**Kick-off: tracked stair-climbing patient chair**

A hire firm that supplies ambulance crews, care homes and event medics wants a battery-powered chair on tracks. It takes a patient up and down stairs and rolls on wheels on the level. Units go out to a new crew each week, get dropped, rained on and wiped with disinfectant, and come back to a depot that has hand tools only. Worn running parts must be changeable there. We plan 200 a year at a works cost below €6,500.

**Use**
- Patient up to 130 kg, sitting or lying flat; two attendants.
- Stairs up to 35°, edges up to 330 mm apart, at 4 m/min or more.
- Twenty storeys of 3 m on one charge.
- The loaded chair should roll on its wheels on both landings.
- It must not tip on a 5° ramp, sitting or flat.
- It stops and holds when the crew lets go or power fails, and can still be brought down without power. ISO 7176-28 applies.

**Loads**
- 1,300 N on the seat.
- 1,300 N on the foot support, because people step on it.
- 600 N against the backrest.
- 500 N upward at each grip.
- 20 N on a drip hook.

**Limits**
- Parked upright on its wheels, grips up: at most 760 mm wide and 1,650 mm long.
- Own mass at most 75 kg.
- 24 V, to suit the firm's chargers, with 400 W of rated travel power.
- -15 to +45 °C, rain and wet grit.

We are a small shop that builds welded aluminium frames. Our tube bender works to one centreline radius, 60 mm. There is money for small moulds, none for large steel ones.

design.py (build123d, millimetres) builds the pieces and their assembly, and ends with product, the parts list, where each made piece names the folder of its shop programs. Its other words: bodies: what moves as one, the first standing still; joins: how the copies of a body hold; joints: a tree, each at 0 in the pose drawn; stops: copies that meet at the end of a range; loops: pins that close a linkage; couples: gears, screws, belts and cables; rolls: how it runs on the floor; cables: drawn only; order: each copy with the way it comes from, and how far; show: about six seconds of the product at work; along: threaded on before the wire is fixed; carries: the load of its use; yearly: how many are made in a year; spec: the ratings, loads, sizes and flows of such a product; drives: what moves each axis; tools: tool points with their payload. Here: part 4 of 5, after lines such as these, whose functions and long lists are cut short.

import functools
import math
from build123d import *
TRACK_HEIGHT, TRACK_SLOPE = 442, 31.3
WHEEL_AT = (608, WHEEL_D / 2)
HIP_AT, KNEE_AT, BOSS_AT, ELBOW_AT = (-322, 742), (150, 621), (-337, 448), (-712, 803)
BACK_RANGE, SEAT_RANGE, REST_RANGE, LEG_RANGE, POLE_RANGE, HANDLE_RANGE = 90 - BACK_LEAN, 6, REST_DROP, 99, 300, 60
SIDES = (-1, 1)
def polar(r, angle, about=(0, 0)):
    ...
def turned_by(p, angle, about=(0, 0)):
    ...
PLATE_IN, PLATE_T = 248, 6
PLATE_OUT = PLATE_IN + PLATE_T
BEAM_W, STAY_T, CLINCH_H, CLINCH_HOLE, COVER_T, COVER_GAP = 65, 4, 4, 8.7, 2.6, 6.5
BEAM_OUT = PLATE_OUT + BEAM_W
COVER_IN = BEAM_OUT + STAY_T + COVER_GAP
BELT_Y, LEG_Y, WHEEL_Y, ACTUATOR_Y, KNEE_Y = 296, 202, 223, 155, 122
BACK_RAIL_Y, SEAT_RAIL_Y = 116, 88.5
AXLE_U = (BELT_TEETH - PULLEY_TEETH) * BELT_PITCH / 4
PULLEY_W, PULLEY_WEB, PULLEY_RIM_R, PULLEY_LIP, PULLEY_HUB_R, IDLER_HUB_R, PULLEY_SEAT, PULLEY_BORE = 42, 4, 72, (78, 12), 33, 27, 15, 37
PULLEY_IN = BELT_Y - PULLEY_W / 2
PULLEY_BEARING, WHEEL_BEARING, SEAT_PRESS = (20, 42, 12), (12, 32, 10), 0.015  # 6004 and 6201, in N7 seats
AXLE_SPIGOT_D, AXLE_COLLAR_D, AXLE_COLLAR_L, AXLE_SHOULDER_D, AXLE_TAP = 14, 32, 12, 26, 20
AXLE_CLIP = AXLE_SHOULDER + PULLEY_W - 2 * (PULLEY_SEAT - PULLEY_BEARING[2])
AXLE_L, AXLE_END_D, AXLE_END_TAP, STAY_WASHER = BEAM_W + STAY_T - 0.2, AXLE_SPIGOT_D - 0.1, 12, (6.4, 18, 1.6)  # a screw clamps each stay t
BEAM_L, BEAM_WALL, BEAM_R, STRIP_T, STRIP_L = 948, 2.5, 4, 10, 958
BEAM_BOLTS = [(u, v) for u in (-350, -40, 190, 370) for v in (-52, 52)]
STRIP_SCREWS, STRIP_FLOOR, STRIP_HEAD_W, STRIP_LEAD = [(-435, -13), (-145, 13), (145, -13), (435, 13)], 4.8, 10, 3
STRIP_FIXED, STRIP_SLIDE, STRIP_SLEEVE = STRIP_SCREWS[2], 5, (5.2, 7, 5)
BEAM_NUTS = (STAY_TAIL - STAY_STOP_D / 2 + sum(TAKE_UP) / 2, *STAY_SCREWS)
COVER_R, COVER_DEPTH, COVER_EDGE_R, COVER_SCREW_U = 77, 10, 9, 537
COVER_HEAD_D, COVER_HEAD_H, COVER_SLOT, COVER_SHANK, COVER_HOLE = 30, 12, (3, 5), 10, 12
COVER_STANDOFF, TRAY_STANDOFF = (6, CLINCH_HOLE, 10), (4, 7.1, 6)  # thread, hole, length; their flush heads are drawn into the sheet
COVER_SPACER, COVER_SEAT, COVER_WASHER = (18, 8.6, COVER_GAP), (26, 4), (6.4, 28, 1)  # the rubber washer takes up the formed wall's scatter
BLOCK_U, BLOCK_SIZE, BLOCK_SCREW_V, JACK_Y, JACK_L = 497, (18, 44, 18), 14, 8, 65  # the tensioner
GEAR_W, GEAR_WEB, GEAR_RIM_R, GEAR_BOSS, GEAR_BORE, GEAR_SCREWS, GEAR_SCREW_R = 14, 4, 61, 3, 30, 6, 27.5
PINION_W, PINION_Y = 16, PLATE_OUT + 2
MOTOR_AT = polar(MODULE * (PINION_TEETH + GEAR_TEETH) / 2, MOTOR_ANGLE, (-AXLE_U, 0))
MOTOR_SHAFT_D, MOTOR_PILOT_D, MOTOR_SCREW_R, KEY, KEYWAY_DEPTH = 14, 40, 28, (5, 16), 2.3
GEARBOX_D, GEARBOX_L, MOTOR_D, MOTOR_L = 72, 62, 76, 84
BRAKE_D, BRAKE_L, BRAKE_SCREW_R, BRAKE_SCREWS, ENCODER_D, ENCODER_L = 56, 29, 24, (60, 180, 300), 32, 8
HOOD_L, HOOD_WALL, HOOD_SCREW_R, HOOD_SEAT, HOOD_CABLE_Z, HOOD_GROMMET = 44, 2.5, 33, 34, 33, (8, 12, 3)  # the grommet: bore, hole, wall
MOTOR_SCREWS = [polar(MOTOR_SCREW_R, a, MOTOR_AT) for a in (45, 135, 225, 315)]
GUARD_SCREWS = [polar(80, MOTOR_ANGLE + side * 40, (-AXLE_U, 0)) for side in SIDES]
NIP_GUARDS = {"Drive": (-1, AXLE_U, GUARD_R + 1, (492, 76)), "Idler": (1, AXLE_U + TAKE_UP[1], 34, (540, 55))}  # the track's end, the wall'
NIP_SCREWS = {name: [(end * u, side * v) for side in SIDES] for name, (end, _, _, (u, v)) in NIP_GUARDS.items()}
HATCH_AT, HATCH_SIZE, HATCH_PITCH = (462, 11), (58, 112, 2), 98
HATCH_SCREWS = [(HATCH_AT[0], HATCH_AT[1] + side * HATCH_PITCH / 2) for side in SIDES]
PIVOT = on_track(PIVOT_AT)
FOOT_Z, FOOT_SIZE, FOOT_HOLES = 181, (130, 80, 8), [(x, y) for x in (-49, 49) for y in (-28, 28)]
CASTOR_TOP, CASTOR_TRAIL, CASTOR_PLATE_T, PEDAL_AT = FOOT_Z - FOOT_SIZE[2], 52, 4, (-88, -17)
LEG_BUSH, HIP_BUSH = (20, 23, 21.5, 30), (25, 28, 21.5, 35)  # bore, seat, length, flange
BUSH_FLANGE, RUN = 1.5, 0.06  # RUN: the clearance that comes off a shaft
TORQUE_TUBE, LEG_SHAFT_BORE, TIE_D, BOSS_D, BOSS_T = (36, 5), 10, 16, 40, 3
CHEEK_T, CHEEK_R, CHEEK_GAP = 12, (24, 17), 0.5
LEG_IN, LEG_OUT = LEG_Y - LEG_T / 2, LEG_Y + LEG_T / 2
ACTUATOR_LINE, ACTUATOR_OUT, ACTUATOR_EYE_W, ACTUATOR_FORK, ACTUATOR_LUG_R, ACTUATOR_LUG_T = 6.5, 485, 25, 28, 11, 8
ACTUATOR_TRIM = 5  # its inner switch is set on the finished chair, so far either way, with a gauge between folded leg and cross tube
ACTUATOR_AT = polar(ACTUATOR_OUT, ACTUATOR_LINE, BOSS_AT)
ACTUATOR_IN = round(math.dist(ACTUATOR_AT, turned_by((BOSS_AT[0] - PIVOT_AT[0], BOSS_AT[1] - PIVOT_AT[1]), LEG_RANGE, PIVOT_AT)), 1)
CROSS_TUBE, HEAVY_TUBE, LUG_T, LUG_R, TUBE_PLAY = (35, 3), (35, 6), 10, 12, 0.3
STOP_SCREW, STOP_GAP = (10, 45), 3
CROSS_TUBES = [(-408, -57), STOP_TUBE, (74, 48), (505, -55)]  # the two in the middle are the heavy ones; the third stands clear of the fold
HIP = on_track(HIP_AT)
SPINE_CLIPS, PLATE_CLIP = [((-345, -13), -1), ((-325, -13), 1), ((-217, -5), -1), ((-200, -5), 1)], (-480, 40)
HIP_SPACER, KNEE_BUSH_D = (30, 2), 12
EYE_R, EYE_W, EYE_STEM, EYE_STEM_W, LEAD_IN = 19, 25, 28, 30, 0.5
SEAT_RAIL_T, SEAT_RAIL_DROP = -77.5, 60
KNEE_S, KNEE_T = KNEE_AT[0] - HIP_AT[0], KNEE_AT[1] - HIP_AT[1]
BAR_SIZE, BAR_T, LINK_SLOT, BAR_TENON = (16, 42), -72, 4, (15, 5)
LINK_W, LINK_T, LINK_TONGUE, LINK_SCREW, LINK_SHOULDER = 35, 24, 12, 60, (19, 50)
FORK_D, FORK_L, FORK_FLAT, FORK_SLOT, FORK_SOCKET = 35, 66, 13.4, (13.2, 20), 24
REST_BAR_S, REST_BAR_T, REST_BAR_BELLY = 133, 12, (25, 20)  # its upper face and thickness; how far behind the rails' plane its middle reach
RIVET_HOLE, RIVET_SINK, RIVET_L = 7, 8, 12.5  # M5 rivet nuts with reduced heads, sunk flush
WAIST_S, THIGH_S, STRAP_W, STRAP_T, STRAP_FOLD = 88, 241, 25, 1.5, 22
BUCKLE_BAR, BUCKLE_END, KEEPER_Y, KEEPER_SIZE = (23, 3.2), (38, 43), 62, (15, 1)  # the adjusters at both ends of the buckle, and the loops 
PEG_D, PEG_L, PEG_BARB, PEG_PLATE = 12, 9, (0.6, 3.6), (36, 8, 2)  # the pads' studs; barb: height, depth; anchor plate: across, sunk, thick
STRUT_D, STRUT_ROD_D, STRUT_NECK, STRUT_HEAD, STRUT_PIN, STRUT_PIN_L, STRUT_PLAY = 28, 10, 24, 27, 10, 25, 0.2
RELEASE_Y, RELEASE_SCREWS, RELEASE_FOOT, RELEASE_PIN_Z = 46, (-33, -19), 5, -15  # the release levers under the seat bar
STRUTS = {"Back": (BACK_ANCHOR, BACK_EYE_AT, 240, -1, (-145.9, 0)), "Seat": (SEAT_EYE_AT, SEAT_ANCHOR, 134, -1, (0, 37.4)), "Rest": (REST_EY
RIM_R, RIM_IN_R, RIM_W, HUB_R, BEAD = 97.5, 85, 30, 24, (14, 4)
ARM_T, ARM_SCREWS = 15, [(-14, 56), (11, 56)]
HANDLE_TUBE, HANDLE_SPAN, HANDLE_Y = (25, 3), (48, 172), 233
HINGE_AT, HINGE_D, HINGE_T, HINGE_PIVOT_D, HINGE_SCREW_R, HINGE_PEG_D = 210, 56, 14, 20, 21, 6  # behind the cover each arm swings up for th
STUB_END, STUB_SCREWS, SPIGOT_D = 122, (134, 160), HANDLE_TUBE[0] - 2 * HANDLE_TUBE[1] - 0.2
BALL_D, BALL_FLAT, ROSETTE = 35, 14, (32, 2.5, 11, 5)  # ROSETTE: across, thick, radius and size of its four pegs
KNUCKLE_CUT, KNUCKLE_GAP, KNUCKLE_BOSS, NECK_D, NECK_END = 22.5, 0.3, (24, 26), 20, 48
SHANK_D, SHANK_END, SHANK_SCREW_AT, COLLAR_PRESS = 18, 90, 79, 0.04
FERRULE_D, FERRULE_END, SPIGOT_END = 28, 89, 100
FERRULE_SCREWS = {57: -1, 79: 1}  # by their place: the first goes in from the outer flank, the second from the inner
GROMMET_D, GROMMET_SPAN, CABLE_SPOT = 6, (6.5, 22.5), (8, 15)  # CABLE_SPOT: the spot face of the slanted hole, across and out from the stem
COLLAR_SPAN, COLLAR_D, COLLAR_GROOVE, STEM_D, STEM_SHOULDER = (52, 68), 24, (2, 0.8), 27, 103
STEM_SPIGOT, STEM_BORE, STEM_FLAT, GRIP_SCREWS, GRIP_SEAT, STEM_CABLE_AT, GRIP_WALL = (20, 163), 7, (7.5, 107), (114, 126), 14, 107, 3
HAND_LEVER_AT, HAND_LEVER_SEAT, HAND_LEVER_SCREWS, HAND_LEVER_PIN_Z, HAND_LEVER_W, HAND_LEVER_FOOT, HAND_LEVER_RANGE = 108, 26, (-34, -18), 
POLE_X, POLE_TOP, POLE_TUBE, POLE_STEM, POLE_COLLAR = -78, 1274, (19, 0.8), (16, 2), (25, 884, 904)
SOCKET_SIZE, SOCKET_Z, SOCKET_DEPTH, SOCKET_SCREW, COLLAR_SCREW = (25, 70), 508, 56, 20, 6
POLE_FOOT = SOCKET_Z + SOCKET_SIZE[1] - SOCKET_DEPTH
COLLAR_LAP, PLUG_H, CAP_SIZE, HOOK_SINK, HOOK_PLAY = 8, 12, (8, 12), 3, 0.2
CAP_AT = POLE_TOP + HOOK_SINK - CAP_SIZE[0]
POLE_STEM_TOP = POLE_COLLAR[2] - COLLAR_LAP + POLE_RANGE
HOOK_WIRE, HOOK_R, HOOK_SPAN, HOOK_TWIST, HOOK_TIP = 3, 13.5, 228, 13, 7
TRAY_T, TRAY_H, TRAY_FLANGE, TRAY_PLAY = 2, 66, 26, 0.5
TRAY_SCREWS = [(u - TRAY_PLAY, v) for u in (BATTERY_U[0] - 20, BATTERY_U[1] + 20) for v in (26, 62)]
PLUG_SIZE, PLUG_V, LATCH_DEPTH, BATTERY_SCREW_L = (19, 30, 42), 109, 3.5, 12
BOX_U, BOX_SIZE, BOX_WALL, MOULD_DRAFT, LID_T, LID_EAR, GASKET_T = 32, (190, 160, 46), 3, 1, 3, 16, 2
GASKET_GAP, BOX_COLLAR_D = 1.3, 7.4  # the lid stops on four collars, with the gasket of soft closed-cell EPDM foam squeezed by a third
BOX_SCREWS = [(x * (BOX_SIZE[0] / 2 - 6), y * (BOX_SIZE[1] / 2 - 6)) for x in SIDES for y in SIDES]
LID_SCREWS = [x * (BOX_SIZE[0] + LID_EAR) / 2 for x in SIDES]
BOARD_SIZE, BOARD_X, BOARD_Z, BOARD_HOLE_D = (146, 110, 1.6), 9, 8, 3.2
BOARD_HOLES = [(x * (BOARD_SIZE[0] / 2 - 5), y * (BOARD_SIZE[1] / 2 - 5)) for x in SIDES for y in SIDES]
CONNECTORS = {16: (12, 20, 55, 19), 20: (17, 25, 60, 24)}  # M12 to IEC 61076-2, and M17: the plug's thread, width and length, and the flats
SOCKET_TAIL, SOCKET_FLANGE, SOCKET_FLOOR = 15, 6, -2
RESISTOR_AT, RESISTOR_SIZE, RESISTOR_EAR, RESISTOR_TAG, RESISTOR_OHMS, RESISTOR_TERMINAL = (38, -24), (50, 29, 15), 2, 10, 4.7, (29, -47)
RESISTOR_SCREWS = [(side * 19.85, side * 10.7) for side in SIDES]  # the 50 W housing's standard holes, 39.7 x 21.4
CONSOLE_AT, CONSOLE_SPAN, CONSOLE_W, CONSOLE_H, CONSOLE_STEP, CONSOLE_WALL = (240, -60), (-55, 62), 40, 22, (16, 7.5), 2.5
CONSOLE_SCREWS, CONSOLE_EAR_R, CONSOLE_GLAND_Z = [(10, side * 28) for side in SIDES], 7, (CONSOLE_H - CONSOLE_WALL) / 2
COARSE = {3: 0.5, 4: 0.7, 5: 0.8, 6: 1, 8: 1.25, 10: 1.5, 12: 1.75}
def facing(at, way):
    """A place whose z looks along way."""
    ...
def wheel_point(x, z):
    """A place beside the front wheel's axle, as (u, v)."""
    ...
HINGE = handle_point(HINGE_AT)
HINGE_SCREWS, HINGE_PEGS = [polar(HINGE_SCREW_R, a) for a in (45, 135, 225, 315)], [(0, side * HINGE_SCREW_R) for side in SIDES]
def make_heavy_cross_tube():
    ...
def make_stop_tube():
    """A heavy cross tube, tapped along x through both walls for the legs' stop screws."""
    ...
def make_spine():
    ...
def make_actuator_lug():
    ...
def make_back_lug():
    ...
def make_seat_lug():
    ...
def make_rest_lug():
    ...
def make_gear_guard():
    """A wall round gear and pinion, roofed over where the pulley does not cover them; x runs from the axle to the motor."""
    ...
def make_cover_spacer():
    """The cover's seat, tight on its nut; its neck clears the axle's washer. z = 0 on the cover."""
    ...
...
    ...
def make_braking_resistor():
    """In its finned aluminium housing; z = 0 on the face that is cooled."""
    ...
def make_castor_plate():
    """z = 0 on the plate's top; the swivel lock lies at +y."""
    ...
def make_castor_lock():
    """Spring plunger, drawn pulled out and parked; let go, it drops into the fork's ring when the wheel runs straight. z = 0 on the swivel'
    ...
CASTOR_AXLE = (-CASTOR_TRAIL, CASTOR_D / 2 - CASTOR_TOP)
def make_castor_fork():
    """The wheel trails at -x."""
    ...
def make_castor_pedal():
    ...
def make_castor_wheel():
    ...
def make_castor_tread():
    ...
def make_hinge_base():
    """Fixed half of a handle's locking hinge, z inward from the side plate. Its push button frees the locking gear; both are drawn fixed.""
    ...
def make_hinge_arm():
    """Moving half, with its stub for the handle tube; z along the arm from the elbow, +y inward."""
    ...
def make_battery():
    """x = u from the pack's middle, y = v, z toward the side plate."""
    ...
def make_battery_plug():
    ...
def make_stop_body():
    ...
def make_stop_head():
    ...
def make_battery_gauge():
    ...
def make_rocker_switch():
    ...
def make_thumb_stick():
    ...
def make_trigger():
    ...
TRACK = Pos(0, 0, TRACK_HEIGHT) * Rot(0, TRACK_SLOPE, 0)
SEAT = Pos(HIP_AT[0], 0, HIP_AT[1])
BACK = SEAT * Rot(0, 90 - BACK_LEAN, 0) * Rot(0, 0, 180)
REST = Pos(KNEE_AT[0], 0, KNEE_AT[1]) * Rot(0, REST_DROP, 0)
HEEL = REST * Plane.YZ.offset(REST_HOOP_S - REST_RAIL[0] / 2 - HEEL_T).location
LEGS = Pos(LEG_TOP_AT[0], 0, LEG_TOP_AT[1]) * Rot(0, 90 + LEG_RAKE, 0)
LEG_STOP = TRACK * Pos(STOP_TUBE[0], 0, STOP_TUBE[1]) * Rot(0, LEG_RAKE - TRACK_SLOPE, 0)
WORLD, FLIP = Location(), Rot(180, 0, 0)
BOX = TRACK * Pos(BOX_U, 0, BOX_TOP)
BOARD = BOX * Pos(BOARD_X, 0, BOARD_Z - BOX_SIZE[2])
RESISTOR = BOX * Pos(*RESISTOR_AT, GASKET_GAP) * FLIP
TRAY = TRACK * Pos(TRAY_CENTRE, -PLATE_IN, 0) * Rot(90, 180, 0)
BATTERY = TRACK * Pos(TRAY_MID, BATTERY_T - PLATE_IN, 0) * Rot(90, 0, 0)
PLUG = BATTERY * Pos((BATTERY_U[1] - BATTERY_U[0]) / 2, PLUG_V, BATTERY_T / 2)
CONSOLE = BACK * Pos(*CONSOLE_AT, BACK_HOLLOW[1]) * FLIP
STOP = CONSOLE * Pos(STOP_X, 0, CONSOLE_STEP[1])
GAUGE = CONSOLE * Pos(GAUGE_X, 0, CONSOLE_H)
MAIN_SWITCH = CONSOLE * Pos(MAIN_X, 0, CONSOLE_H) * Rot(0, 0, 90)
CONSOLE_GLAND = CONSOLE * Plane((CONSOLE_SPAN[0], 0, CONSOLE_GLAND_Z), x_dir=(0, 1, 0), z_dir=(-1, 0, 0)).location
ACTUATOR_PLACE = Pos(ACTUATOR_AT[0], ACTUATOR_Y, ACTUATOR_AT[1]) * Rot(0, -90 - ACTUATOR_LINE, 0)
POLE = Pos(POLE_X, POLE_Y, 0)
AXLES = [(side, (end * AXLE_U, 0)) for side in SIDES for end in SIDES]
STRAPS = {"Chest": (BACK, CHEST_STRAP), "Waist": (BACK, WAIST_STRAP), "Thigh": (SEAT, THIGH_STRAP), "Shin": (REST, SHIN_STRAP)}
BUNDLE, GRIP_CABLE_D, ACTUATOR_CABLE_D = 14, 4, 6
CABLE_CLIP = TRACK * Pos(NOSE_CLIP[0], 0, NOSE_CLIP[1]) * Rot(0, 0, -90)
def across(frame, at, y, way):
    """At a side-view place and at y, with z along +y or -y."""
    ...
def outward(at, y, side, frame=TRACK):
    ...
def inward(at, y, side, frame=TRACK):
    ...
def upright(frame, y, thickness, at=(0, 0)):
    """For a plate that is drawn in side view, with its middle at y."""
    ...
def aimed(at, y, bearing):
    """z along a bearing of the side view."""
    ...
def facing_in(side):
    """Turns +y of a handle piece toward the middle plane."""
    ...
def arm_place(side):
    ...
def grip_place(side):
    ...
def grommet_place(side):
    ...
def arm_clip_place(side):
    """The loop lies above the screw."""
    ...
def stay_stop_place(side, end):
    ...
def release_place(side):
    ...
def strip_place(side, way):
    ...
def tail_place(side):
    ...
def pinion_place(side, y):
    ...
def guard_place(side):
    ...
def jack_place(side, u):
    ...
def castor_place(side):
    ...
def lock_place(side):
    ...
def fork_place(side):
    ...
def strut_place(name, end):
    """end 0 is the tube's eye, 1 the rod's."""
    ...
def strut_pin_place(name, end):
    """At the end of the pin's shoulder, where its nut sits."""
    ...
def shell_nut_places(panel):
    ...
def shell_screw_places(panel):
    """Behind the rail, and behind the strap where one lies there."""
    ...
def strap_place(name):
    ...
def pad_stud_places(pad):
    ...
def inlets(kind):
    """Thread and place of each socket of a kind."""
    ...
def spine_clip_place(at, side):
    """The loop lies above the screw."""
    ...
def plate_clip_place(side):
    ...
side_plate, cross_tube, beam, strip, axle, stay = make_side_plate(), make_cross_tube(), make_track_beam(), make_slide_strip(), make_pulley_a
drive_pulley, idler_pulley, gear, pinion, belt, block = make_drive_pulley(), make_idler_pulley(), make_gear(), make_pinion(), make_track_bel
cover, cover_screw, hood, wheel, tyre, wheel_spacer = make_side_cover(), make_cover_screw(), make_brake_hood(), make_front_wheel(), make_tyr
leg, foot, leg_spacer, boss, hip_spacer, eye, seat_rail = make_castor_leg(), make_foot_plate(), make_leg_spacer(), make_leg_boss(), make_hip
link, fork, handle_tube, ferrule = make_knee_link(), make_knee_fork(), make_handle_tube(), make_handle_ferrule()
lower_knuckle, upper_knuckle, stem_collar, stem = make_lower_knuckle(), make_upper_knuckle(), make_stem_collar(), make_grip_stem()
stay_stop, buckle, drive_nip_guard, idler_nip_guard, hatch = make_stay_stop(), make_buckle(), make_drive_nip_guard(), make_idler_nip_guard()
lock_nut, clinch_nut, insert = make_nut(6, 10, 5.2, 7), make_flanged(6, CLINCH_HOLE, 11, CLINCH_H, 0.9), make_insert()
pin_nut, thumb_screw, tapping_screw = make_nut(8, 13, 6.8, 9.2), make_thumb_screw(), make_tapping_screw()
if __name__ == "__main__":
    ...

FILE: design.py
    guard, cover_spacer, sleeve_grommet = make_gear_guard(), make_cover_spacer(), make_sleeve(GRIP_CABLE_D + 0.3, GROMMET_D, GROMMET_SPAN[1] - GROMMET_SPAN[0])
    strut_pins = [strut_pin_place(name, end) for name in STRUTS for end in (0, 1)]
    pulley_bearings = [outward(at, PULLEY_IN + z, side) for side, at in AXLES for z in (PULLEY_SEAT - PULLEY_BEARING[2], PULLEY_W - PULLEY_SEAT)]
    wheel_bearings = [outward(WHEEL_AT, WHEEL_Y - RIM_W / 2 + z, side, WORLD) for side in SIDES for z in (0, RIM_W - WHEEL_BEARING[2])]
    tray_clamp, hand_lever = TRAY * facing((TRAY_INNER[0] / 2, *TRAY_CLAMP), (1, 0, 0)), grip_place(1) * hand_lever_place()
    assembly = Compound(children=[
        *[upright(TRACK, side * (PLATE_IN + PLATE_T / 2), PLATE_T) * side_plate for side in SIDES],  # Side plate
        *[across(TRACK, at, -PLATE_OUT, 1) * cross_tube for at in CROSS_TUBES[::3]],  # Cross tube
        across(TRACK, CROSS_TUBES[2], -PLATE_OUT, 1) * make_heavy_cross_tube(),  # Heavy cross tube-1
        across(LEG_STOP, (0, 0), -PLATE_OUT, 1) * make_stop_tube(),  # Stop tube-1
        *[LEG_STOP * facing((STOP_SCREW[1] - STOP_GAP - HEAVY_TUBE[0] / 2, side * LEG_Y, 0), (1, 0, 0)) * make_set_screw(*STOP_SCREW) for side in SIDES],  # Stop screw
        *[LEG_STOP * facing((HEAVY_TUBE[0] / 2, side * LEG_Y, 0), (1, 0, 0)) * make_nut(STOP_SCREW[0], 16, 5) for side in SIDES],  # Stop nut
        upright(TRACK, 0, LUG_T) * make_spine(),  # Spine-1
        upright(WORLD, ACTUATOR_Y, ACTUATOR_LUG_T, ACTUATOR_AT) * Rot(0, 0, 180 + ACTUATOR_LINE) * make_actuator_lug(),  # Actuator lug-1
        POLE * Pos(0, 0, SOCKET_Z) * make_pole_socket(),  # Pole socket-1
        *[outward((0, 0), PLATE_OUT, side) * beam for side in SIDES],  # Track beam
        *[inward(at, PLATE_IN, side) * make_button_screw(6, 16) for side in SIDES for at in BEAM_BOLTS],  # Beam screw
        *[outward(at, PLATE_OUT + BEAM_WALL, side) * lock_nut for side in SIDES for at in BEAM_BOLTS],  # Beam nut
        *[strip_place(side, way) * strip for side in SIDES for way in SIDES],  # Slide strip
        *[strip_place(side, way) * Pos(u, y, 0) * make_rivet_nut() for side in SIDES for way in SIDES for u, y in STRIP_SCREWS],  # Strip nut
        *[strip_place(side, way) * Pos(u, y, 0) * make_sleeve(*STRIP_SLEEVE) for side in SIDES for way in SIDES for u, y in STRIP_SCREWS],  # Strip sleeve
        *[strip_place(side, way) * Pos(u, y, STRIP_SLEEVE[2]) * make_button_screw(5, 20) for side in SIDES for way in SIDES for u, y in STRIP_SCREWS],  # Strip screw
        *[outward(at, PLATE_OUT, side) * axle for side, at in AXLES],  # Pulley axle
        *[inward(at, PLATE_IN, side) * make_sleeve(8.4, 24, 2) for side, at in AXLES],  # Axle washer
        *[inward(at, PLATE_IN - 2, side) * make_button_screw(8, 20) for side, at in AXLES],  # Axle screw
        *[place * make_inner_ring(PULLEY_BEARING) for place in pulley_bearings],  # Pulley bearing inner ring
        *[place * make_outer_ring(PULLEY_BEARING) for place in pulley_bearings],  # Pulley bearing outer ring
        *[outward(at, PLATE_OUT + AXLE_CLIP, side) * make_circlip(19, 1.2, 2.6, 4) for side, at in AXLES],  # Axle circlip
        *[outward((-AXLE_U, 0), PULLEY_IN, side) * drive_pulley for side in SIDES],  # Drive pulley
        *[outward((AXLE_U, 0), PULLEY_IN, side) * idler_pulley for side in SIDES],  # Idler pulley
        *[outward((-AXLE_U, 0), PULLEY_IN, side) * gear for side in SIDES],  # Gear
        *[inward(polar(GEAR_SCREW_R, k * 360 / GEAR_SCREWS, (-AXLE_U, 0)), PULLEY_IN - GEAR_BOSS - GEAR_WEB, side) * make_cap_screw(5, 16) for side in SIDES for k in range(GEAR_SCREWS)],  # Gear screw
        *[outward((0, 0), BELT_Y, side) * belt for side in SIDES],  # Track belt
        *[outward((BLOCK_U, 0), PLATE_OUT, side) * block for side in SIDES],  # Tension block
        *[inward((BLOCK_U, way * BLOCK_SCREW_V), PLATE_IN, side) * make_button_screw(6, 20) for side in SIDES for way in SIDES],  # Block screw
        *[jack_place(side, AXLE_U - AXLE_COLLAR_D / 2 - JACK_L) * make_hex_bolt(8, JACK_L) for side in SIDES],  # Jack screw
        *[jack_place(side, BLOCK_U - BLOCK_SIZE[0] / 2) * make_nut(8, 13, 4) for side in SIDES],  # Jack nut
        *[outward(at, BEAM_OUT, side) * Rot(0, 0, 180 * (at[0] < 0)) * stay for side, at in AXLES],  # Axle stay
        *[outward(at, BEAM_OUT + STAY_T, side) * make_sleeve(*STAY_WASHER) for side, at in AXLES],  # Axle end washer
        *[outward(at, BEAM_OUT + STAY_T + STAY_WASHER[2], side) * make_button_screw(6, 12) for side, at in AXLES],  # Axle end screw
        *[stay_stop_place(side, end) * stay_stop for side in SIDES for end in SIDES],  # Stay stop
        *[inward((end * u, 0), BEAM_OUT - BEAM_WALL, side) * clinch_nut for side in SIDES for end in SIDES for u in BEAM_NUTS],  # Stay nut
        *[outward((end * u, 0), BEAM_OUT + STAY_T, side) * make_button_screw(6, 12) for side in SIDES for end in SIDES for u in BEAM_NUTS],  # Stay screw
        *[outward((end * COVER_SCREW_U, 0), BEAM_OUT, side) * make_sleeve(*COVER_STANDOFF) for side in SIDES for end in SIDES],  # Cover nut
        *[inward((end * COVER_SCREW_U, 0), COVER_IN, side) * cover_spacer for side in SIDES for end in SIDES],  # Cover spacer
        *[guard_place(side) * guard for side in SIDES],  # Gear guard
        *[inward(at, PLATE_OUT, side) * insert for side in SIDES for at in GUARD_SCREWS],  # Guard insert
        *[inward(at, PLATE_IN, side) * make_button_screw(4, 12) for side in SIDES for at in GUARD_SCREWS],  # Guard screw
        *[outward((0, 0), PLATE_OUT, side) * drive_nip_guard for side in SIDES],  # Drive nip guard
        *[outward((0, 0), PLATE_OUT, side) * idler_nip_guard for side in SIDES],  # Idler nip guard
        *[inward(at, PLATE_OUT, side) * insert for side in SIDES for name in NIP_GUARDS for at in NIP_SCREWS[name]],  # Nip guard insert
        *[inward(at, PLATE_IN, side) * make_button_screw(4, 12) for side in SIDES for name in NIP_GUARDS for at in NIP_SCREWS[name]],  # Nip guard screw
        *[inward(HATCH_AT, PLATE_IN, side) * hatch for side in SIDES],  # Tensioner hatch
        *[inward(at, PLATE_IN - HATCH_SIZE[2], side) * make_button_screw(4, 8) for side in SIDES for at in HATCH_SCREWS],  # Hatch screw
        *[outward((0, 0), COVER_IN, side) * cover for side in SIDES],  # Side cover
        *[outward((end * COVER_SCREW_U, 0), COVER_IN + COVER_T, side) * make_sleeve(*COVER_WASHER) for side in SIDES for end in SIDES],  # Cover washer
        *[outward((end * COVER_SCREW_U, 0), COVER_IN + COVER_T + COVER_WASHER[2], side) * Rot(0, 0, -side * TRACK_SLOPE) * cover_screw for side in SIDES for end in SIDES],  # Cover screw
        *[outward(MOTOR_AT, PLATE_IN, side) * make_gearbox() for side in SIDES],  # Gearbox
        *[pinion_place(side, PLATE_IN) * make_gearbox_output() for side in SIDES],  # Gearbox output
        *[tail_place(side) * make_motor_case() for side in SIDES],  # Motor case
        *[tail_place(side) * make_motor_rotor() for side in SIDES],  # Motor rotor
        *[outward(at, PLATE_OUT, side) * make_button_screw(6, 16) for side in SIDES for at in MOTOR_SCREWS],  # Motor screw
        *[pinion_place(side, PINION_Y + PINION_W / 2) * Pos(MOTOR_SHAFT_D / 2 - 3, 0, 0) * make_key() for side in SIDES],  # Key
        *[pinion_place(side, PINION_Y) * pinion for side in SIDES],  # Pinion
        *[pinion_place(side, PINION_Y + PINION_W) * Rot(0, 0, 90) * make_circlip(13.4, 1, 2.1, 3.5) for side in SIDES],  # Pinion circlip
        *[tail_place(side) * make_brake_disc() for side in SIDES],  # Brake disc
        *[tail_place(side) * make_brake_body() for side in SIDES],  # Brake body
        *[tail_place(side) * make_brake_lever() for side in SIDES],  # Brake lever
        *[tail_place(side) * Pos(*polar(BRAKE_SCREW_R, a), BRAKE_L) * make_cap_screw(3, 35) for side in SIDES for a in BRAKE_SCREWS],  # Brake screw
        *[tail_place(side) * Pos(0, 0, BRAKE_L) * make_encoder() for side in SIDES],  # Encoder
        *[tail_place(side) * hood for side in SIDES],  # Brake hood
        *[tail_place(side) * Pos(0, way * HOOD_SCREW_R, HOOD_SEAT) * make_cap_screw(3, 40) for side in SIDES for way in SIDES],  # Hood screw
        *[tail_place(side) * facing((MOTOR_D / 2 - 0.8, 0, HOOD_CABLE_Z), (1, 0, 0)) * make_grommet(*HOOD_GROMMET) for side in SIDES],  # Hood grommet
        upright(WORLD, -PLATE_OUT - ARM_T / 2, ARM_T, WHEEL_AT) * make_right_wheel_arm(),  # Right wheel arm-1
        upright(WORLD, PLATE_OUT + ARM_T / 2, ARM_T, WHEEL_AT) * make_left_wheel_arm(),  # Left wheel arm-1
        *[inward(wheel_point(*at), PLATE_IN, side) * make_cap_screw(5, 14) for side in SIDES for at in ARM_SCREWS],  # Arm screw
        *[upright(WORLD, side * WHEEL_Y, RIM_W, WHEEL_AT) * wheel for side in SIDES],  # Front wheel
        *[upright(WORLD, side * WHEEL_Y, 0, WHEEL_AT) * tyre for side in SIDES],  # Tyre
        *[place * make_inner_ring(WHEEL_BEARING) for place in wheel_bearings],  # Wheel bearing inner ring
        *[place * make_outer_ring(WHEEL_BEARING) for place in wheel_bearings],  # Wheel bearing outer ring
        *[place * Pos(0, 0, WHEEL_BEARING[2]) * wheel_spacer for place in wheel_bearings],  # Wheel spacer
        *[inward(WHEEL_AT, WHEEL_Y - RIM_W / 2, side, WORLD) * make_cap_screw(12, 60) for side in SIDES],  # Wheel screw
        *[upright(LEGS, side * LEG_Y, 0) * leg for side in SIDES],  # Castor leg
        across(TRACK, PIVOT, -LEG_IN, 1) * make_torque_tube(),  # Torque tube-1
        upright(LEGS, ACTUATOR_Y - (ACTUATOR_EYE_W + CHEEK_T) / 2 - CHEEK_GAP, CHEEK_T) * make_crank_cheek(),  # Crank cheek-1
        *[castor_place(side) * foot for side in SIDES],  # Foot plate
        *[outward(PIVOT, LEG_OUT, side) * make_bush(LEG_BUSH) for side in SIDES],  # Leg bush
        *[outward(PIVOT, LEG_OUT + BUSH_FLANGE + 0.15, side) * leg_spacer for side in SIDES],  # Leg spacer
        across(TRACK, PIVOT, 0.2 - PLATE_OUT, 1) * make_leg_shaft(),  # Leg shaft-1
        across(WORLD, BOSS_AT, -LEG_OUT, 1) * make_tie_shaft(),  # Tie shaft-1
        across(WORLD, BOSS_AT, LEG_IN, -1) * make_eye_spacer(),  # Eye spacer-1
        *[outward(BOSS_AT, LEG_OUT, side, WORLD) * boss for side in SIDES],  # Leg boss
        *[outward(BOSS_AT, LEG_OUT + BOSS_T, side, WORLD) * make_button_screw(8, 20) for side in SIDES],  # Boss screw
        ACTUATOR_PLACE * make_actuator_body(),  # Actuator body-1
        aimed(BOSS_AT, ACTUATOR_Y, 180 + ACTUATOR_LINE) * make_actuator_rod(),  # Actuator rod-1
        across(WORLD, BOSS_AT, ACTUATOR_Y - 10, 1) * make_sleeve(TIE_D, TIE_D + 2, 20),  # Eye bush-1
        across(ACTUATOR_PLACE, (0, 0), -15, 1) * make_shoulder_screw(30),  # Actuator pin-1
        across(ACTUATOR_PLACE, (0, 0), -15, -1) * pin_nut,  # Actuator nut-1
        *[castor_place(side) * facing_in(side) * make_castor_plate() for side in SIDES],  # Castor plate
        *[lock_place(side) * make_castor_lock() for side in SIDES],  # Castor lock
        *[castor_place(side) * make_castor_fork() for side in SIDES],  # Castor fork
        *[castor_place(side) * make_castor_pedal() for side in SIDES],  # Castor pedal
        *[across(castor_place(side), CASTOR_AXLE, 0, 1) * make_castor_wheel() for side in SIDES],  # Castor wheel
        *[across(castor_place(side), CASTOR_AXLE, 0, 1) * make_castor_tread() for side in SIDES],  # Castor tread
        *[castor_place(side) * Pos(x, y, -CASTOR_PLATE_T) * FLIP * make_hex_bolt(8, 12) for side in SIDES for x, y in FOOT_HOLES],  # Castor bolt
        across(SEAT, (0, 0), -PLATE_OUT, 1) * make_hip_shaft(),  # Hip shaft-1
        *[outward(HIP, PLATE_OUT, side) * make_sleeve(10.5, 30, 2.5) for side in SIDES],  # Hip washer
        *[outward(HIP, PLATE_OUT + 2.5, side) * make_button_screw(10, 25) for side in SIDES],  # Hip screw
        *[outward(HIP, BACK_RAIL_Y + EYE_W / 2 + BUSH_FLANGE + 0.25, side) * hip_spacer for side in SIDES],  # Hip spacer
        *[upright(BACK, -side * BACK_RAIL_Y, EYE_W) * eye for side in SIDES],  # Hinge eye
        *[upright(SEAT, side * SEAT_RAIL_Y, EYE_W) * Rot(0, 0, -SEAT_RAIL_DROP) * eye for side in SIDES],  # Hinge eye
        *[outward(HIP, y + EYE_W / 2, side) * make_bush(HIP_BUSH) for y in (BACK_RAIL_Y, SEAT_RAIL_Y) for side in SIDES],  # Hip bush
        BACK * make_back_hoop(),  # Back hoop-1
        upright(BACK, 0, LUG_T) * make_back_lug(),  # Back lug-1
        *[SEAT * Pos(0, side * SEAT_RAIL_Y, 0) * seat_rail for side in SIDES],  # Seat rail
        SEAT * Pos(KNEE_S, 0, BAR_T) * make_seat_bar(),  # Seat bar-1
        upright(SEAT, 0, LUG_T) * make_seat_lug(),  # Seat lug-1
        *[outward(KNEE_AT, KNEE_Y, side, WORLD) * facing_in(side) * link for side in SIDES],  # Knee link
        *[outward((KNEE_AT[0], KNEE_AT[1] + LINK_SCREW), KNEE_Y + LINK_T / 2, side, WORLD) * make_button_screw(8, 35) for side in SIDES],  # Link screw
        *[outward(KNEE_AT, KNEE_Y - LINK_TONGUE / 2, side, WORLD) * make_sleeve(STRUT_PIN, KNEE_BUSH_D, LINK_TONGUE) for side in SIDES],  # Knee bush
        *[fork_place(side) * fork for side in SIDES],  # Knee fork
        *[outward(KNEE_AT, KNEE_Y - FORK_SLOT[0] / 2, side, WORLD) * make_shoulder_screw(20) for side in SIDES],  # Knee pin
        REST * make_rest_hoop(),  # Rest hoop-1
        REST * Plane.YZ.offset(REST_BAR_S).location * make_rest_bar(),  # Rest bar-1
        HEEL * make_heel_plate(),  # Heel plate-1
        upright(REST, 0, LUG_T) * make_rest_lug(),  # Rest lug-1
        strut_place("Back", 0) * make_strut_tube("Back"),  # Back strut tube-1
        strut_place("Back", 1) * make_strut_rod("Back"),  # Back strut rod-1
        strut_place("Seat", 0) * make_strut_tube("Seat"),  # Seat strut tube-1
        strut_place("Seat", 1) * make_strut_rod("Seat"),  # Seat strut rod-1
        strut_place("Rest", 0) * make_strut_tube("Rest"),  # Rest strut tube-1
        strut_place("Rest", 1) * make_strut_rod("Rest"),  # Rest strut rod-1
        *[place * make_shoulder_screw(STRUT_PIN_L) for place in strut_pins],  # Strut pin
        *[place * FLIP * pin_nut for place in strut_pins],  # Strut nut
        *[release_place(side) * make_release_base() for side in SIDES],  # Release base
        *[release_place(side) * make_release_paddle() for side in SIDES],  # Release paddle
        *[release_place(side) * Pos(0, y, -RELEASE_FOOT) * FLIP * make_button_screw(4, 12) for side in SIDES for y in RELEASE_SCREWS],  # Release screw
        BACK * make_back_shell(),  # Back shell-1
        SEAT * make_seat_shell(),  # Seat shell-1
        REST * make_rest_shell(),  # Rest shell-1
        BACK * make_shell_foam(*SHELLS["Back"]),  # Back foam-1
        SEAT * make_shell_foam(*SHELLS["Seat"]),  # Seat foam-1
        *[place * make_rivet_nut() for place in shell_nut_places("Back")],  # Back shell nut
        *[place * make_rivet_nut() for place in shell_nut_places("Seat")],  # Seat shell nut
        *[place * make_rivet_nut() for place in shell_nut_places("Rest")],  # Rest shell nut
        *[place * make_button_screw(5, 40) for place in shell_screw_places("Back")],  # Back shell screw
        *[place * make_button_screw(5, 40) for place in shell_screw_places("Seat")],  # Seat shell screw
        *[place * make_button_screw(5, 45) for place in shell_screw_places("Rest")],  # Rest shell screw
        BACK * make_back_pad(),  # Back pad-1
        BACK * make_head_pad(),  # Head pad-1
        SEAT * make_seat_pad(),  # Seat pad-1
        REST * make_rest_pad(),  # Rest pad-1
        *[place * make_pad_stud() for pad in PADS for place in pad_stud_places(pad)],  # Pad stud
        strap_place("Chest") * make_chest_strap(),  # Chest strap-1
        strap_place("Waist") * make_waist_strap(),  # Waist strap-1
        strap_place("Thigh") * make_thigh_strap(),  # Thigh strap-1
        strap_place("Shin") * make_shin_strap(),  # Shin strap-1
        *[frame * Pos(strap[0], 0, strap[4] - strap_stack(strap) + STRAP_T + BUCKLE_BAR[1] / 2) * buckle for frame, strap in STRAPS.values()],  # Buckle
        *[frame * Pos(strap[0], side * KEEPER_Y, strap[4]) * make_keeper(strap_stack(strap)) for frame, strap in STRAPS.values() if frame is BACK for side in SIDES],  # Long strap keeper

        *[frame * Pos(strap[0], side * KEEPER_Y, strap[4]) * make_keeper(strap_stack(strap)) for frame, strap in STRAPS.values() if frame is not BACK for side in SIDES],  # Strap keeper
        *[inward(HINGE, PLATE_IN, side) * make_hinge_base() for side in SIDES],  # Handle hinge base
        *[arm_place(side) * make_hinge_arm() for side in SIDES],  # Handle hinge arm
        *[outward(turned_by(at, 0, HINGE), PLATE_OUT, side) * make_button_screw(6, 16) for side in SIDES for at in HINGE_SCREWS],  # Handle screw
        *[arm_place(side) * Pos(0, 0, HANDLE_SPAN[0]) * handle_tube for side in SIDES],  # Handle tube
        *[arm_clip_place(side) * make_p_clip(GRIP_CABLE_D) for side in SIDES],  # Arm clip
        *[across(arm_place(side), (0, a), HANDLE_TUBE[0] / 2 + clip, 1) * make_button_screw(5, 20) for side in SIDES for a, clip in zip(STUB_SCREWS, (2.4, 0))],  # Stub screw
        *[arm_place(side) * Pos(0, 0, NECK_END) * ferrule for side in SIDES],  # Handle ferrule
        *[across(arm_place(side), (0, a), flank * FERRULE_D / 2, flank) * make_button_screw(5, 16) for side in SIDES for a, flank in FERRULE_SCREWS.items()],  # Ferrule screw
        *[arm_place(side) * lower_knuckle for side in SIDES],  # Lower knuckle
        *[across(arm_place(side), (0, 0), 0, 1) * make_serrated_plate() for side in SIDES],  # Fixed serrated plate
        *[across(grip_place(side), (0, 0), 0, side) * make_serrated_plate(8.6) for side in SIDES],  # Moving serrated plate
        *[grip_place(side) * facing_in(-side) * upper_knuckle for side in SIDES],  # Upper knuckle
        *[across(arm_place(side), (0, 0), BALL_FLAT, 1) * make_star_knob() for side in SIDES],  # Elbow knob
        *[grip_place(side) * Pos(0, 0, COLLAR_SPAN[0]) * stem_collar for side in SIDES],  # Stem collar
        *[grip_place(side) * facing_in(side) * stem for side in SIDES],  # Grip stem
        *[inward((0, SHANK_SCREW_AT), -STEM_D / 2, side, grip_place(side)) * make_button_screw(5, 20) for side in SIDES],  # Stem screw
        *[grommet_place(side) * Pos(0, 0, GROMMET_SPAN[0]) * sleeve_grommet for side in SIDES],  # Stem grommet
        grip_place(-1) * make_right_grip(),  # Right grip-1
        grip_place(1) * make_left_grip(),  # Left grip-1
        *[inward((0, a), -GRIP_SEAT, side, grip_place(side)) * make_button_screw(4, 10) for side in SIDES for a in GRIP_SCREWS],  # Grip screw
        *[grip_place(side) * stick_place(side) * make_thumb_stick() for side in SIDES],  # Thumb stick
        *[grip_place(side) * trigger_place() * make_trigger() for side in SIDES],  # Trigger
        hand_lever * make_hand_lever_base(),  # Hand lever base-1
        hand_lever * make_hand_lever(),  # Hand lever-1
        *[hand_lever * Pos(0, y) * insert for y in HAND_LEVER_SCREWS],  # Hand lever insert
        *[hand_lever * Pos(0, y, HAND_LEVER_FOOT) * make_button_screw(4, 12) for y in HAND_LEVER_SCREWS],  # Hand lever screw
        POLE * Pos(0, 0, POLE_FOOT) * make_pole_stem(),  # Pole stem-1
        POLE * Pos(0, 0, POLE_STEM_TOP) * make_pole_plug(),  # Pole plug-1
        POLE * Pos(0, 0, POLE_COLLAR[1]) * make_pole_collar(),  # Pole collar-1
        POLE * Pos(0, 0, POLE_COLLAR[2] - COLLAR_LAP) * make_pole_tube(),  # Pole tube-1
        POLE * Pos(0, 0, CAP_AT) * make_pole_cap(),  # Pole cap-1
        POLE * Pos(0, 0, POLE_TOP) * make_pole_hook(),  # Pole hook-1
        across(POLE, (0, POLE_TOP), HOOK_WIRE / 2 + 8, 1) * make_set_screw(4, 8),  # Hook screw-1
        across(POLE, (0, SOCKET_Z + SOCKET_SIZE[1] - SOCKET_SCREW), -POLE_STEM[0] / 2 - 10, -1) * thumb_screw,  # Thumb screw-1
        across(POLE, (0, POLE_COLLAR[1] + COLLAR_SCREW), POLE_STEM[0] / 2 + 10, 1) * thumb_screw,  # Thumb screw-2
        tray_clamp * Pos(0, 0, BATTERY_SCREW_L - 2 * TRAY_PLAY - LATCH_DEPTH) * make_thumb_screw(BATTERY_SCREW_L),  # Battery screw-1
        TRAY * make_battery_tray(),  # Battery tray-1
        tray_clamp * make_sleeve(*TRAY_STANDOFF),  # Tray nut-1
        *[inward(at, PLATE_IN - TRAY_T, -1) * make_sleeve(5.3, 10, 1) for at in TRAY_SCREWS],  # Tray washer
        *[inward(at, PLATE_IN - TRAY_T - 1, -1) * make_button_screw(5, 8) for at in TRAY_SCREWS],  # Tray screw
        BATTERY * make_battery(),  # Battery-1
        PLUG * make_battery_plug(),  # Battery plug-1
        BOX * make_controller_box(),  # Controller box-1
        *[BOX * Pos(x, y, GASKET_GAP) * insert for x, y in BOX_SCREWS],  # Insert
        BOARD * make_controller_board(),  # Controller board-1
        *[BOARD * Pos(x, y, BOARD_SIZE[2]) * tapping_screw for x, y in BOARD_HOLES],  # Board screw
        *[place * make_socket(d) for d, place in inlets("Grip")],  # Grip socket
        *[place * Pos(0, 0, -BOX_WALL) * FLIP * make_nut(d, CONNECTORS[d][3], 3) for d, place in inlets("Grip")],  # Grip socket nut
        *[place * Pos(0, 0, SOCKET_FLOOR) * make_plug(d) for d, place in inlets("Grip")],  # Grip plug
        *[place * make_socket(d) for d, place in inlets("Actuator")],  # Actuator socket
        *[place * Pos(0, 0, -BOX_WALL) * FLIP * make_nut(d, CONNECTORS[d][3], 3) for d, place in inlets("Actuator")],  # Actuator socket nut
        *[place * Pos(0, 0, SOCKET_FLOOR) * make_plug(d) for d, place in inlets("Actuator")],  # Actuator plug
        *[place * make_socket(d) for d, place in inlets("Console")],  # Console socket
        *[place * Pos(0, 0, -BOX_WALL) * FLIP * make_nut(d, CONNECTORS[d][3], 3) for d, place in inlets("Console")],  # Console socket nut
        *[place * Pos(0, 0, SOCKET_FLOOR) * make_plug(d) for d, place in inlets("Console")],  # Console plug
        *[place * make_socket(d) for d, place in inlets("Motor")],  # Motor socket
        *[place * Pos(0, 0, -BOX_WALL) * FLIP * make_nut(d, CONNECTORS[d][3], 3) for d, place in inlets("Motor")],  # Motor socket nut
        *[place * Pos(0, 0, SOCKET_FLOOR) * make_plug(d) for d, place in inlets("Motor")],  # Motor plug
        CONSOLE_GLAND * make_gland(12),  # Small gland-1
        CONSOLE_GLAND * Pos(0, 0, -CONSOLE_WALL) * FLIP * make_nut(12, 17, 5),  # Small gland nut-1
        BOX * inlet_place("battery") * make_gland(16),  # Large gland-1
        BOX * inlet_place("battery") * Pos(0, 0, -BOX_WALL) * FLIP * make_nut(16, 22, 5),  # Large gland nut-1
        BOX * make_lid_gasket(),  # Lid gasket-1
        BOX * Pos(0, 0, GASKET_GAP) * make_controller_lid(),  # Controller lid-1
        RESISTOR * make_braking_resistor(),  # Braking resistor-1
        *[RESISTOR * Pos(x, y, RESISTOR_EAR) * make_cap_screw(3, 5) for x, y in RESISTOR_SCREWS],  # Resistor screw
        *[BOX * Pos(x, y, GASKET_GAP + LID_T) * make_button_screw(4, 10) for x, y in BOX_SCREWS],  # Box screw
        *[BOX * Pos(x, 0, GASKET_GAP) * FLIP * make_button_screw(5, 12) for x in LID_SCREWS],  # Lid screw
        CONSOLE * make_console(),  # Console-1
        *[CONSOLE * Pos(x, y, CONSOLE_WALL + 1) * make_button_screw(5, 16) for x, y in CONSOLE_SCREWS],  # Console screw
        STOP * make_stop_body(),  # Stop button body-1
        STOP * make_stop_head(),  # Stop button head-1
        STOP * Pos(0, 0, -CONSOLE_WALL) * FLIP * make_sleeve(16, 20, 4),  # Stop button nut-1
        GAUGE * make_battery_gauge(),  # Battery gauge-1
        MAIN_SWITCH * make_rocker_switch(),  # Main switch-1
        *[spine_clip_place(*clip) * make_p_clip(BUNDLE) for clip in SPINE_CLIPS],  # Spine clip
        *[plate_clip_place(side) * make_p_clip(GRIP_CABLE_D) for side in SIDES],  # Plate clip
        *[spine_clip_place(*clip) * Pos(0, 0, 2.4) * make_button_screw(5, 10) for clip in SPINE_CLIPS],  # Spine clip screw
        *[plate_clip_place(side) * Pos(0, 0, 2.4) * make_button_screw(5, 8) for side in SIDES],  # Plate clip screw
        CABLE_CLIP * make_p_clip(ACTUATOR_CABLE_D),  # Nose clip-1
        CABLE_CLIP * Pos(0, 0, 2.4) * make_button_screw(5, 10),  # Nose clip screw-1
    ])


# ---------------------------------------------------------------- product
def one(name, number=1):
    return f"{name}-{number}"


def some(name, count, first=1):
    return [f"{name}-{k}" for k in range(first, first + count)]


def of(side, name, count=1):
    """The copies on one side; those on the right come first."""
    return some(name, count, 1 + count * (side > 0))


def vector(v):
    return [round(c, 4) + 0 for c in v]


def point(place, x=0, y=0, z=0):
    return vector((place * Pos(x, y, z)).position)


def way(place, x=0, y=0, z=1):
    return vector(((place * Pos(x, y, z)).position - place.position).normalized())


def side_view(at, y=0):
    return vector((at[0], y, at[1]))


def thread(male, d, start, end, pitch=None):
    return {"male": male, "d": d, "pitch": pitch or COARSE[d], "from": vector(start), "to": vector(end)}


def made(material, finish, **more):
    return {"material": material, "finish": finish, **more}


def bought(name, material, finish, grams, **more):
    return {"bought": name, "material": material, "finish": finish, "grams": grams, **more}


ALUMINIUM, STRONG_ALUMINIUM, SHEET_ALUMINIUM, STAINLESS, STEEL = "aluminium 6061-T6", "aluminium 7075-T6", "aluminium 5052-H32", "stainless steel 304", "steel C45"
DARK, GREY, WHITE, SHELL_WHITE, OLIVE = "#474747 paint", "#8c8d92 paint", "#e2e1df plastic", "#d8d7d5 plastic", "#4b4d3f paint"
GEARMOTOR = "dc motor 24 V 200 W 1800 rpm with planetary gearbox 50:1"
BRAKE = "spring-applied brake 1 N m, 24 V 10 W, with spring-return hand release and cable eye"
ACTUATOR = f"electric linear actuator 24 V, 8000 N, 3.5 mm/s, stroke {ACTUATOR_OUT - ACTUATOR_IN + ACTUATOR_TRIM:.0f}, self-locking, with adjustable end switches, potentiometer and hand drive"  # ordered short-built, with a rear fork and an 18 mm front eye
CASTOR = "swivel castor with brake and directional lock, 125 x 34 polyurethane, plate 130 x 80, 150 kg"
STOP_BUTTON = "latching emergency stop button, 16 mm hole, 30 mm head, short body, 2 NC 24 V 3 A, with solder tags"
HANDLE_HINGE = f"push-button locking hinge {HINGE_D} mm, {HANDLE_RANGE} degrees in steps of 10, holds 400 N m, with a steel stub for {HANDLE_TUBE[0]} x {HANDLE_TUBE[1]} tube"
# Such springs are sold made to length. Released, they lift the empty panel and share the patient's weight with the attendant's hand.
STRUT_FORCE = {"Back": 1000, "Seat": 300, "Rest": 400}
STRUT_NAMES = {name: f"lockable gas spring 10/28, {STRUT_FORCE[name]} N, stroke {strut[4][1] - strut[4][0]:.0f}, rigid locking to 10000 N, with release head" for name, strut in STRUTS.items()}
RELEASE = "release lever for a lockable gas spring, with Bowden cable and return spring"
HAND_LEVER = "hand lever for a Bowden cable, 13 mm pull, flat mount, with safety catch, return spring and cable"
RIVET_NUT = bought("blind rivet nut M5, reduced head, sheet 0.5-3, steel", "zinc steel", "zinc steel", 1.5, threads=[thread(False, 5, (0, 0, 5.5 - RIVET_L), (0, 0, -RIVET_L))])
CONNECTOR_NAMES = {"Grip": "M12 A, 8 pins, 30 V, 2 A", "Actuator": "M12 L, 5 pins, 63 V, 16 A", "Console": "M12 C, 6 pins, 30 V, 2 A", "Motor": "M17 hybrid, 2 pins 20 A and 6 pins 3 A"}
SHOULDER_THREAD = [thread(True, 8, (0, 0, -2.8), (0, 0, -13))]
HAND = {-1: "right", 1: "left"}

MADE = {
    **{name: made(ALUMINIUM, DARK) for name in ("Side plate", "Cross tube", "Heavy cross tube", "Spine", "Actuator lug", "Pole socket", "Castor leg", "Torque tube", "Crank cheek", "Foot plate")},
    **{name: made(ALUMINIUM, GREY) for name in ("Hinge eye", "Back hoop", "Back lug", "Seat rail", "Seat bar", "Seat lug", "Knee fork", "Rest hoop", "Rest lug", "Right wheel arm", "Left wheel arm", "Front wheel")},
    **{name: made(ALUMINIUM, "aluminium") for name in ("Axle stay", "Stay stop", "Tension block", "Knee link", "Leg boss", "Hip spacer", "Stem collar")},
    **{name: made(ALUMINIUM, "#333335 paint") for name in ("Handle ferrule", "Grip stem")},
    **{name: made(ALUMINIUM, "black anodised aluminium") for name in ("Drive pulley", "Idler pulley")},
    **{name: made(STRONG_ALUMINIUM, "#333335 paint") for name in ("Lower knuckle", "Upper knuckle")},
    "Track beam": made("aluminium 6063-T6", "#333335 paint"),
    "Slide strip": made("HDPE", "black plastic"),
    **{name: made("acetal (POM)", "black plastic") for name in ("Leg spacer", "Eye spacer", "Cover spacer")},
    "Pole plug": made("brass C360", "brass"),
    **{name: made("case-hardening steel 16MnCr5", "blackened steel") for name in ("Gear", "Pinion")},
    **{name: made("stainless steel 303", "stainless steel") for name in ("Pulley axle", "Wheel spacer", "Cover screw")},
    "Leg shaft": made("alloy steel 42CrMo4", "nickel steel"),  # bought quenched and tempered
    **{name: made(STAINLESS, "stainless steel") for name in ("Pole stem", "Pole tube", "Pole collar", "Pole cap")},
    "Pole hook": made("stainless spring steel 301", "stainless steel"),
    **{name: made(STRONG_ALUMINIUM, "aluminium") for name in ("Hip shaft", "Tie shaft", "Handle tube")},
    "Side cover": made("ABS", SHELL_WHITE),
    **{f"{panel} shell": made("HDPE", SHELL_WHITE) for panel in SHELLS},
    **{f"{panel} pad": made("foam", WHITE) for panel in PADS},
    **{f"{name} strap": made("fabric", "#c97c0c fabric", flexible=True) for name in STRAPS},
    **{name: made("PA12", "#55554e plastic") for name in ("Right grip", "Left grip", "Gear guard", "Console")},
    **{name: made("PC-ABS V0", "#55554e plastic") for name in ("Brake hood", "Controller box")},
    **{name: made(SHEET_ALUMINIUM, "aluminium") for name in ("Battery tray", "Controller lid")},
    "Lid gasket": made("foam", "black rubber"),
    "Controller board": made("FR4", "green"),
    "Stop tube": made(ALUMINIUM, DARK),
    **{name: made(ALUMINIUM, GREY) for name in ("Rest bar", "Heel plate")},
    **{f"{name} nip guard": made("PA12", "black plastic") for name in NIP_GUARDS},
    "Tensioner hatch": made(SHEET_ALUMINIUM, "aluminium"),
}
MADE["Cover screw"]["threads"] = [thread(True, 6, (0, 0, -2), (0, 0, -COVER_SHANK))]

# Screws without a lock nut go in with medium thread locker or, where they touch plastics, with a nylon patch; thumb screws, knobs and tapping screws go in dry.
STANDARD = {
    "Beam screw": "ISO7380 M6x16", "Beam nut": "ISO7040 M6", "Strip screw": "ISO7380 M5x20", "Axle screw": "ISO7380 M8x20", "Gear screw": "ISO4762 M5x16", "Block screw": "ISO7380 M6x20",
    "Jack screw": f"ISO4017 M8x{JACK_L}", "Jack nut": "ISO4035 M8", "Stay nut": "CLINCH M6", "Stay screw": "ISO7380 M6x12", "Cover nut": "STANDOFF M6x10", "Motor screw": "ISO7380 M6x16",
    "Brake screw": "ISO4762 M3x35", "Hood screw": "ISO4762 M3x40", "Arm screw": "ISO4762 M5x14", "Boss screw": "ISO7380 M8x20",
    "Actuator nut": "ISO7040 M8", "Strut nut": "ISO7040 M8", "Release screw": "ISO7380 M4x12", "Hook screw": "ISO4026 M4x8", "Castor bolt": "ISO4017 M8x12", "Hip screw": "ISO7380 M10x25", "Link screw": "ISO7380 M8x35",
    "Back shell screw": "ISO7380 M5x40", "Seat shell screw": "ISO7380 M5x40", "Rest shell screw": "ISO7380 M5x45",
    "Handle screw": "ISO7380 M6x16", "Stub screw": "ISO7380 M5x20", "Stem screw": "ISO7380 M5x20", "Ferrule screw": "ISO7380 M5x16", "Grip screw": "ISO7380 M4x10", "Tray nut": "STANDOFF M4x6", "Tray screw": "ISO7380 M5x8", "Tray washer": "ISO7089 M5",
    "Insert": "INSERT M4x8", "Guard insert": "INSERT M4x8", "Guard screw": "ISO7380 M4x12", "Board screw": "TAPPING 2.9x6.5", "Small gland": "GLAND M12", "Large gland": "GLAND M16", "Box screw": "ISO7380 M4x10", "Lid screw": "ISO7380 M5x12",
    "Console screw": "ISO7380 M5x16", "Main switch": "SWITCH rocker", "Spine clip screw": "ISO7380 M5x10", "Nose clip screw": "ISO7380 M5x10", "Plate clip screw": "ISO7380 M5x8",
    "Axle end screw": "ISO7380 M6x12", "Stop screw": "ISO4026 M{}x{}".format(*STOP_SCREW), "Stop nut": f"ISO4035 M{STOP_SCREW[0]}", "Nip guard insert": "INSERT M4x8", "Nip guard screw": "ISO7380 M4x12",
    "Hatch screw": "ISO7380 M4x8", "Hand lever insert": "INSERT M4x8", "Hand lever screw": "ISO7380 M4x12", "Resistor screw": "ISO4762 M3x5",
    "Pulley bearing inner ring": "BEARING 6004", "Pulley bearing outer ring": "BEARING 6004", "Wheel bearing inner ring": "BEARING 6201", "Wheel bearing outer ring": "BEARING 6201",
}

UNITS = {
    "Wheel screw": {"bought": "ISO4762 M12x60", "finish": "zinc steel"},
    "Track belt": bought("stair track, toothed belt 8 mm pitch, 50 wide, endless, 2768 long, 346 teeth, with tread and guide rib", "rubber CR", "black rubber", 2450),
    "Tyre": bought("solid tyre 250 x 44, block tread", "rubber", "black rubber", 560),
    "Gearbox": bought(GEARMOTOR, "steel", "grey paint", 1050, threads=[thread(False, 6, (*polar(MOTOR_SCREW_R, a), 0), (*polar(MOTOR_SCREW_R, a), -13)) for a in (45, 135, 225, 315)]),
    "Gearbox output": bought(GEARMOTOR, STEEL, "steel", 600),
    "Motor case": bought(GEARMOTOR, "steel", "black paint", 1100, threads=[thread(False, 3, (*at, 0), (*at, -9)) for at in (*(polar(BRAKE_SCREW_R, a) for a in BRAKE_SCREWS), (0, -HOOD_SCREW_R), (0, HOOD_SCREW_R))]),
    "Motor rotor": bought(GEARMOTOR, "steel", "copper", 750),
    "Brake body": bought(BRAKE, "mild steel S235", "zinc steel", 330),
    "Brake lever": bought(BRAKE, "mild steel S235", "red paint", 14),
    "Brake disc": bought(BRAKE, "steel", "black", 22),
    "Encoder": bought("Hall encoder kit 5 V, 12 pulses, two channels, for a 6 mm shaft, self-adhesive base", "PA6", "black plastic", 9),
    "Key": bought("parallel key DIN6885 B 5 x 5 x 16, steel C45", STEEL, "bright steel", 3),
    "Axle circlip": bought("shaft circlip DIN 471 20 x 1.2, groove 19 x 1.3", "spring steel", "blackened spring steel", 1.3, flexible=True),
    "Pinion circlip": bought("shaft circlip DIN 471 14 x 1, groove 13.4 x 1.1", "spring steel", "blackened spring steel", 0.6, flexible=True),
    "Axle washer": bought("large or penny washer ISO7093 M8, 24 x 2, zinc steel", "mild steel", "zinc steel", 6),
    "Axle end washer": bought("large or penny washer ISO7093 M6, 18 x 1.6, zinc steel", "mild steel", "zinc steel", 2.8),
    "Strip sleeve": bought("spacer sleeve {} x {} x {}, zinc steel".format(*STRIP_SLEEVE), "mild steel", "zinc steel", 0.7),
    "Hip washer": bought("large or penny washer ISO7093 M10, 30 x 2.5, zinc steel", "mild steel", "zinc steel", 12),
    "Leg bush": bought("flanged plain bush 20 x 23 x 21.5, flange 30, plastic", "filled pa6 with solid lubricant", "dark grey plastic", 4),
    "Hip bush": bought("flanged plain bush 25 x 28 x 21.5, flange 35, plastic", "filled pa6 with solid lubricant", "dark grey plastic", 5),
    "Knee bush": bought("wrapped composite bush 10 x 12 x 12", "mild steel strip with sintered bronze and PTFE lining", "tin-plated steel", 3),
    "Eye bush": bought("wrapped composite bush 16 x 18 x 20", "mild steel strip with sintered bronze and PTFE lining", "tin-plated steel", 8),
    "Actuator body": bought(ACTUATOR, "aluminium", DARK, 1420),
    "Actuator rod": bought(ACTUATOR, "stainless steel", DARK, 560),
    **{name: bought(f"shoulder screw 10 x {length}, M8, ISO 7379, 12.9", "alloy steel 12.9", "blackened steel", grams, threads=SHOULDER_THREAD) for name, length, grams in (("Strut pin", STRUT_PIN_L, 30), ("Knee pin", 20, 27), ("Actuator pin", 30, 33))},
    "Castor plate": bought(CASTOR, "zinc steel", DARK, 430),
    "Castor lock": bought(CASTOR, "zinc steel", "zinc steel", 18),
    "Castor fork": bought(CASTOR, "zinc steel", "#6f7075 paint", 520),
    "Castor pedal": bought(CASTOR, "zinc steel", GREY, 45),
    "Castor wheel": bought(CASTOR, "aluminium", "#77787c paint", 190),
    "Castor tread": bought(CASTOR, "polyurethane", "black rubber", 130),
    **{f"{name} strut tube": bought(STRUT_NAMES[name], "steel", finish, round(90 + 1.3 * STRUTS[name][2])) for name, finish in (("Back", DARK), ("Seat", "black paint"), ("Rest", OLIVE))},
    **{f"{name} strut rod": bought(STRUT_NAMES[name], "steel", "#5c5d60 steel", round(100 + 0.5 * STRUTS[name][2])) for name in STRUTS},
    "Release base": bought(RELEASE, "PA6-GF30", "black plastic", 12),
    "Release paddle": bought(RELEASE, "PA6-GF30", "black plastic", 5),
    "Hand lever base": bought(HAND_LEVER, "PA6-GF30", "black plastic", 10),
    "Hand lever": bought(HAND_LEVER, "PA6-GF30", "red plastic", 8),
    "Braking resistor": bought(f"wirewound resistor {RESISTOR_OHMS} ohm 50 W, aluminium housed", "aluminium", "aluminium", 30),
    **{name: RIVET_NUT for name in ("Strip nut", *(f"{panel} shell nut" for panel in SHELLS))},
    **{f"{panel} foam": bought("two-part polyurethane pouring resin, foams rigid at 40 kg/m3", "polyurethane foam resin", "beige plastic", grams) for panel, grams in zip(FILLED, (202, 319))},
    "Buckle": bought("metal side-release buckle 25 mm, adjustable at both ends, 3 kN, for patient straps", "aluminium", "#c97c0c paint", 30),
    "Strap keeper": bought("elastic keeper loop for 25 mm webbing", "fabric", "#c97c0c fabric", 1, flexible=True),
    "Long strap keeper": bought("elastic keeper loop for five plies of 25 mm webbing", "fabric", "#c97c0c fabric", 1.2, flexible=True),
    "Pad stud": bought(f"fir-tree stud for a {PEG_D} mm hole, with anchor plate {PEG_PLATE[0]}, to be foamed in", "PA6", "white plastic", 4),
    "Handle hinge base": bought(HANDLE_HINGE, "aluminium", DARK, 150, threads=[thread(False, 6, (*at, 0), (*at, HINGE_T - 2)) for at in HINGE_SCREWS]),
    "Handle hinge arm": bought(HANDLE_HINGE, "steel", DARK, 260, threads=[thread(False, 5, (0, SPIGOT_D / 2, a), (0, -SPIGOT_D / 2, a)) for a in STUB_SCREWS]),
    **{f"{half} serrated plate": bought("toothed locking hinge (pair of serrated plates) 32 mm, 24 square teeth, hardened, holds 200 N m", "steel", "blackened steel", 17) for half in ("Fixed", "Moving")},
    "Elbow knob": bought("star knob 32, M8x27 stud, DIN 6336", "pa6, glass-filled", "black plastic", 26, threads=[thread(True, 8, (0, 0, 0), (0, 0, -27))]),
    "Thumb screw": bought("knurled thumb screw M4 x 10, with collar, head 16 x 9.5", "stainless steel 303", "stainless steel", 8.5, threads=[thread(True, 4, (0, 0, 0), (0, 0, -10))]),
    "Battery screw": bought(f"knurled thumb screw M4 x {BATTERY_SCREW_L}, with collar, head 16 x 9.5, nylon", "PA6", "black plastic", 1.3, threads=[thread(True, 4, (0, 0, 0), (0, 0, -BATTERY_SCREW_L))]),
    "Cover washer": bought("rubber washer 6.4 x 28 x 1", "rubber EPDM", "black rubber", 0.7),
    "Stem grommet": bought("rubber sleeve grommet 4.3 x 6 x 16", "rubber", "black rubber", 0.3),
    "Hood grommet": bought("rubber cable grommet, bore 8, hole 12, panel 3", "rubber", "black rubber", 0.8),
    "Thumb stick": bought("Hall thumb joystick 5 V, two axes, IP67, snap-in 16 mm", "PA6", "black plastic", 12),
    "Trigger": bought("hold-to-run trigger switch, 1 NO and 1 NC, 24 V 2 A, IP67, snap-in 10 mm", "PA6", "black plastic", 5),
    "Battery": bought("lithium-ion battery pack 25.2 V 8 Ah 40 A, with protection board and thermistor", "PC-ABS V0", OLIVE, 1350),
    "Battery gauge": bought("battery gauge 24 V 20 mA, LED bar with status lamp and buzzer, IP65, snap-in 16 mm", "PA6", "black plastic", 9),
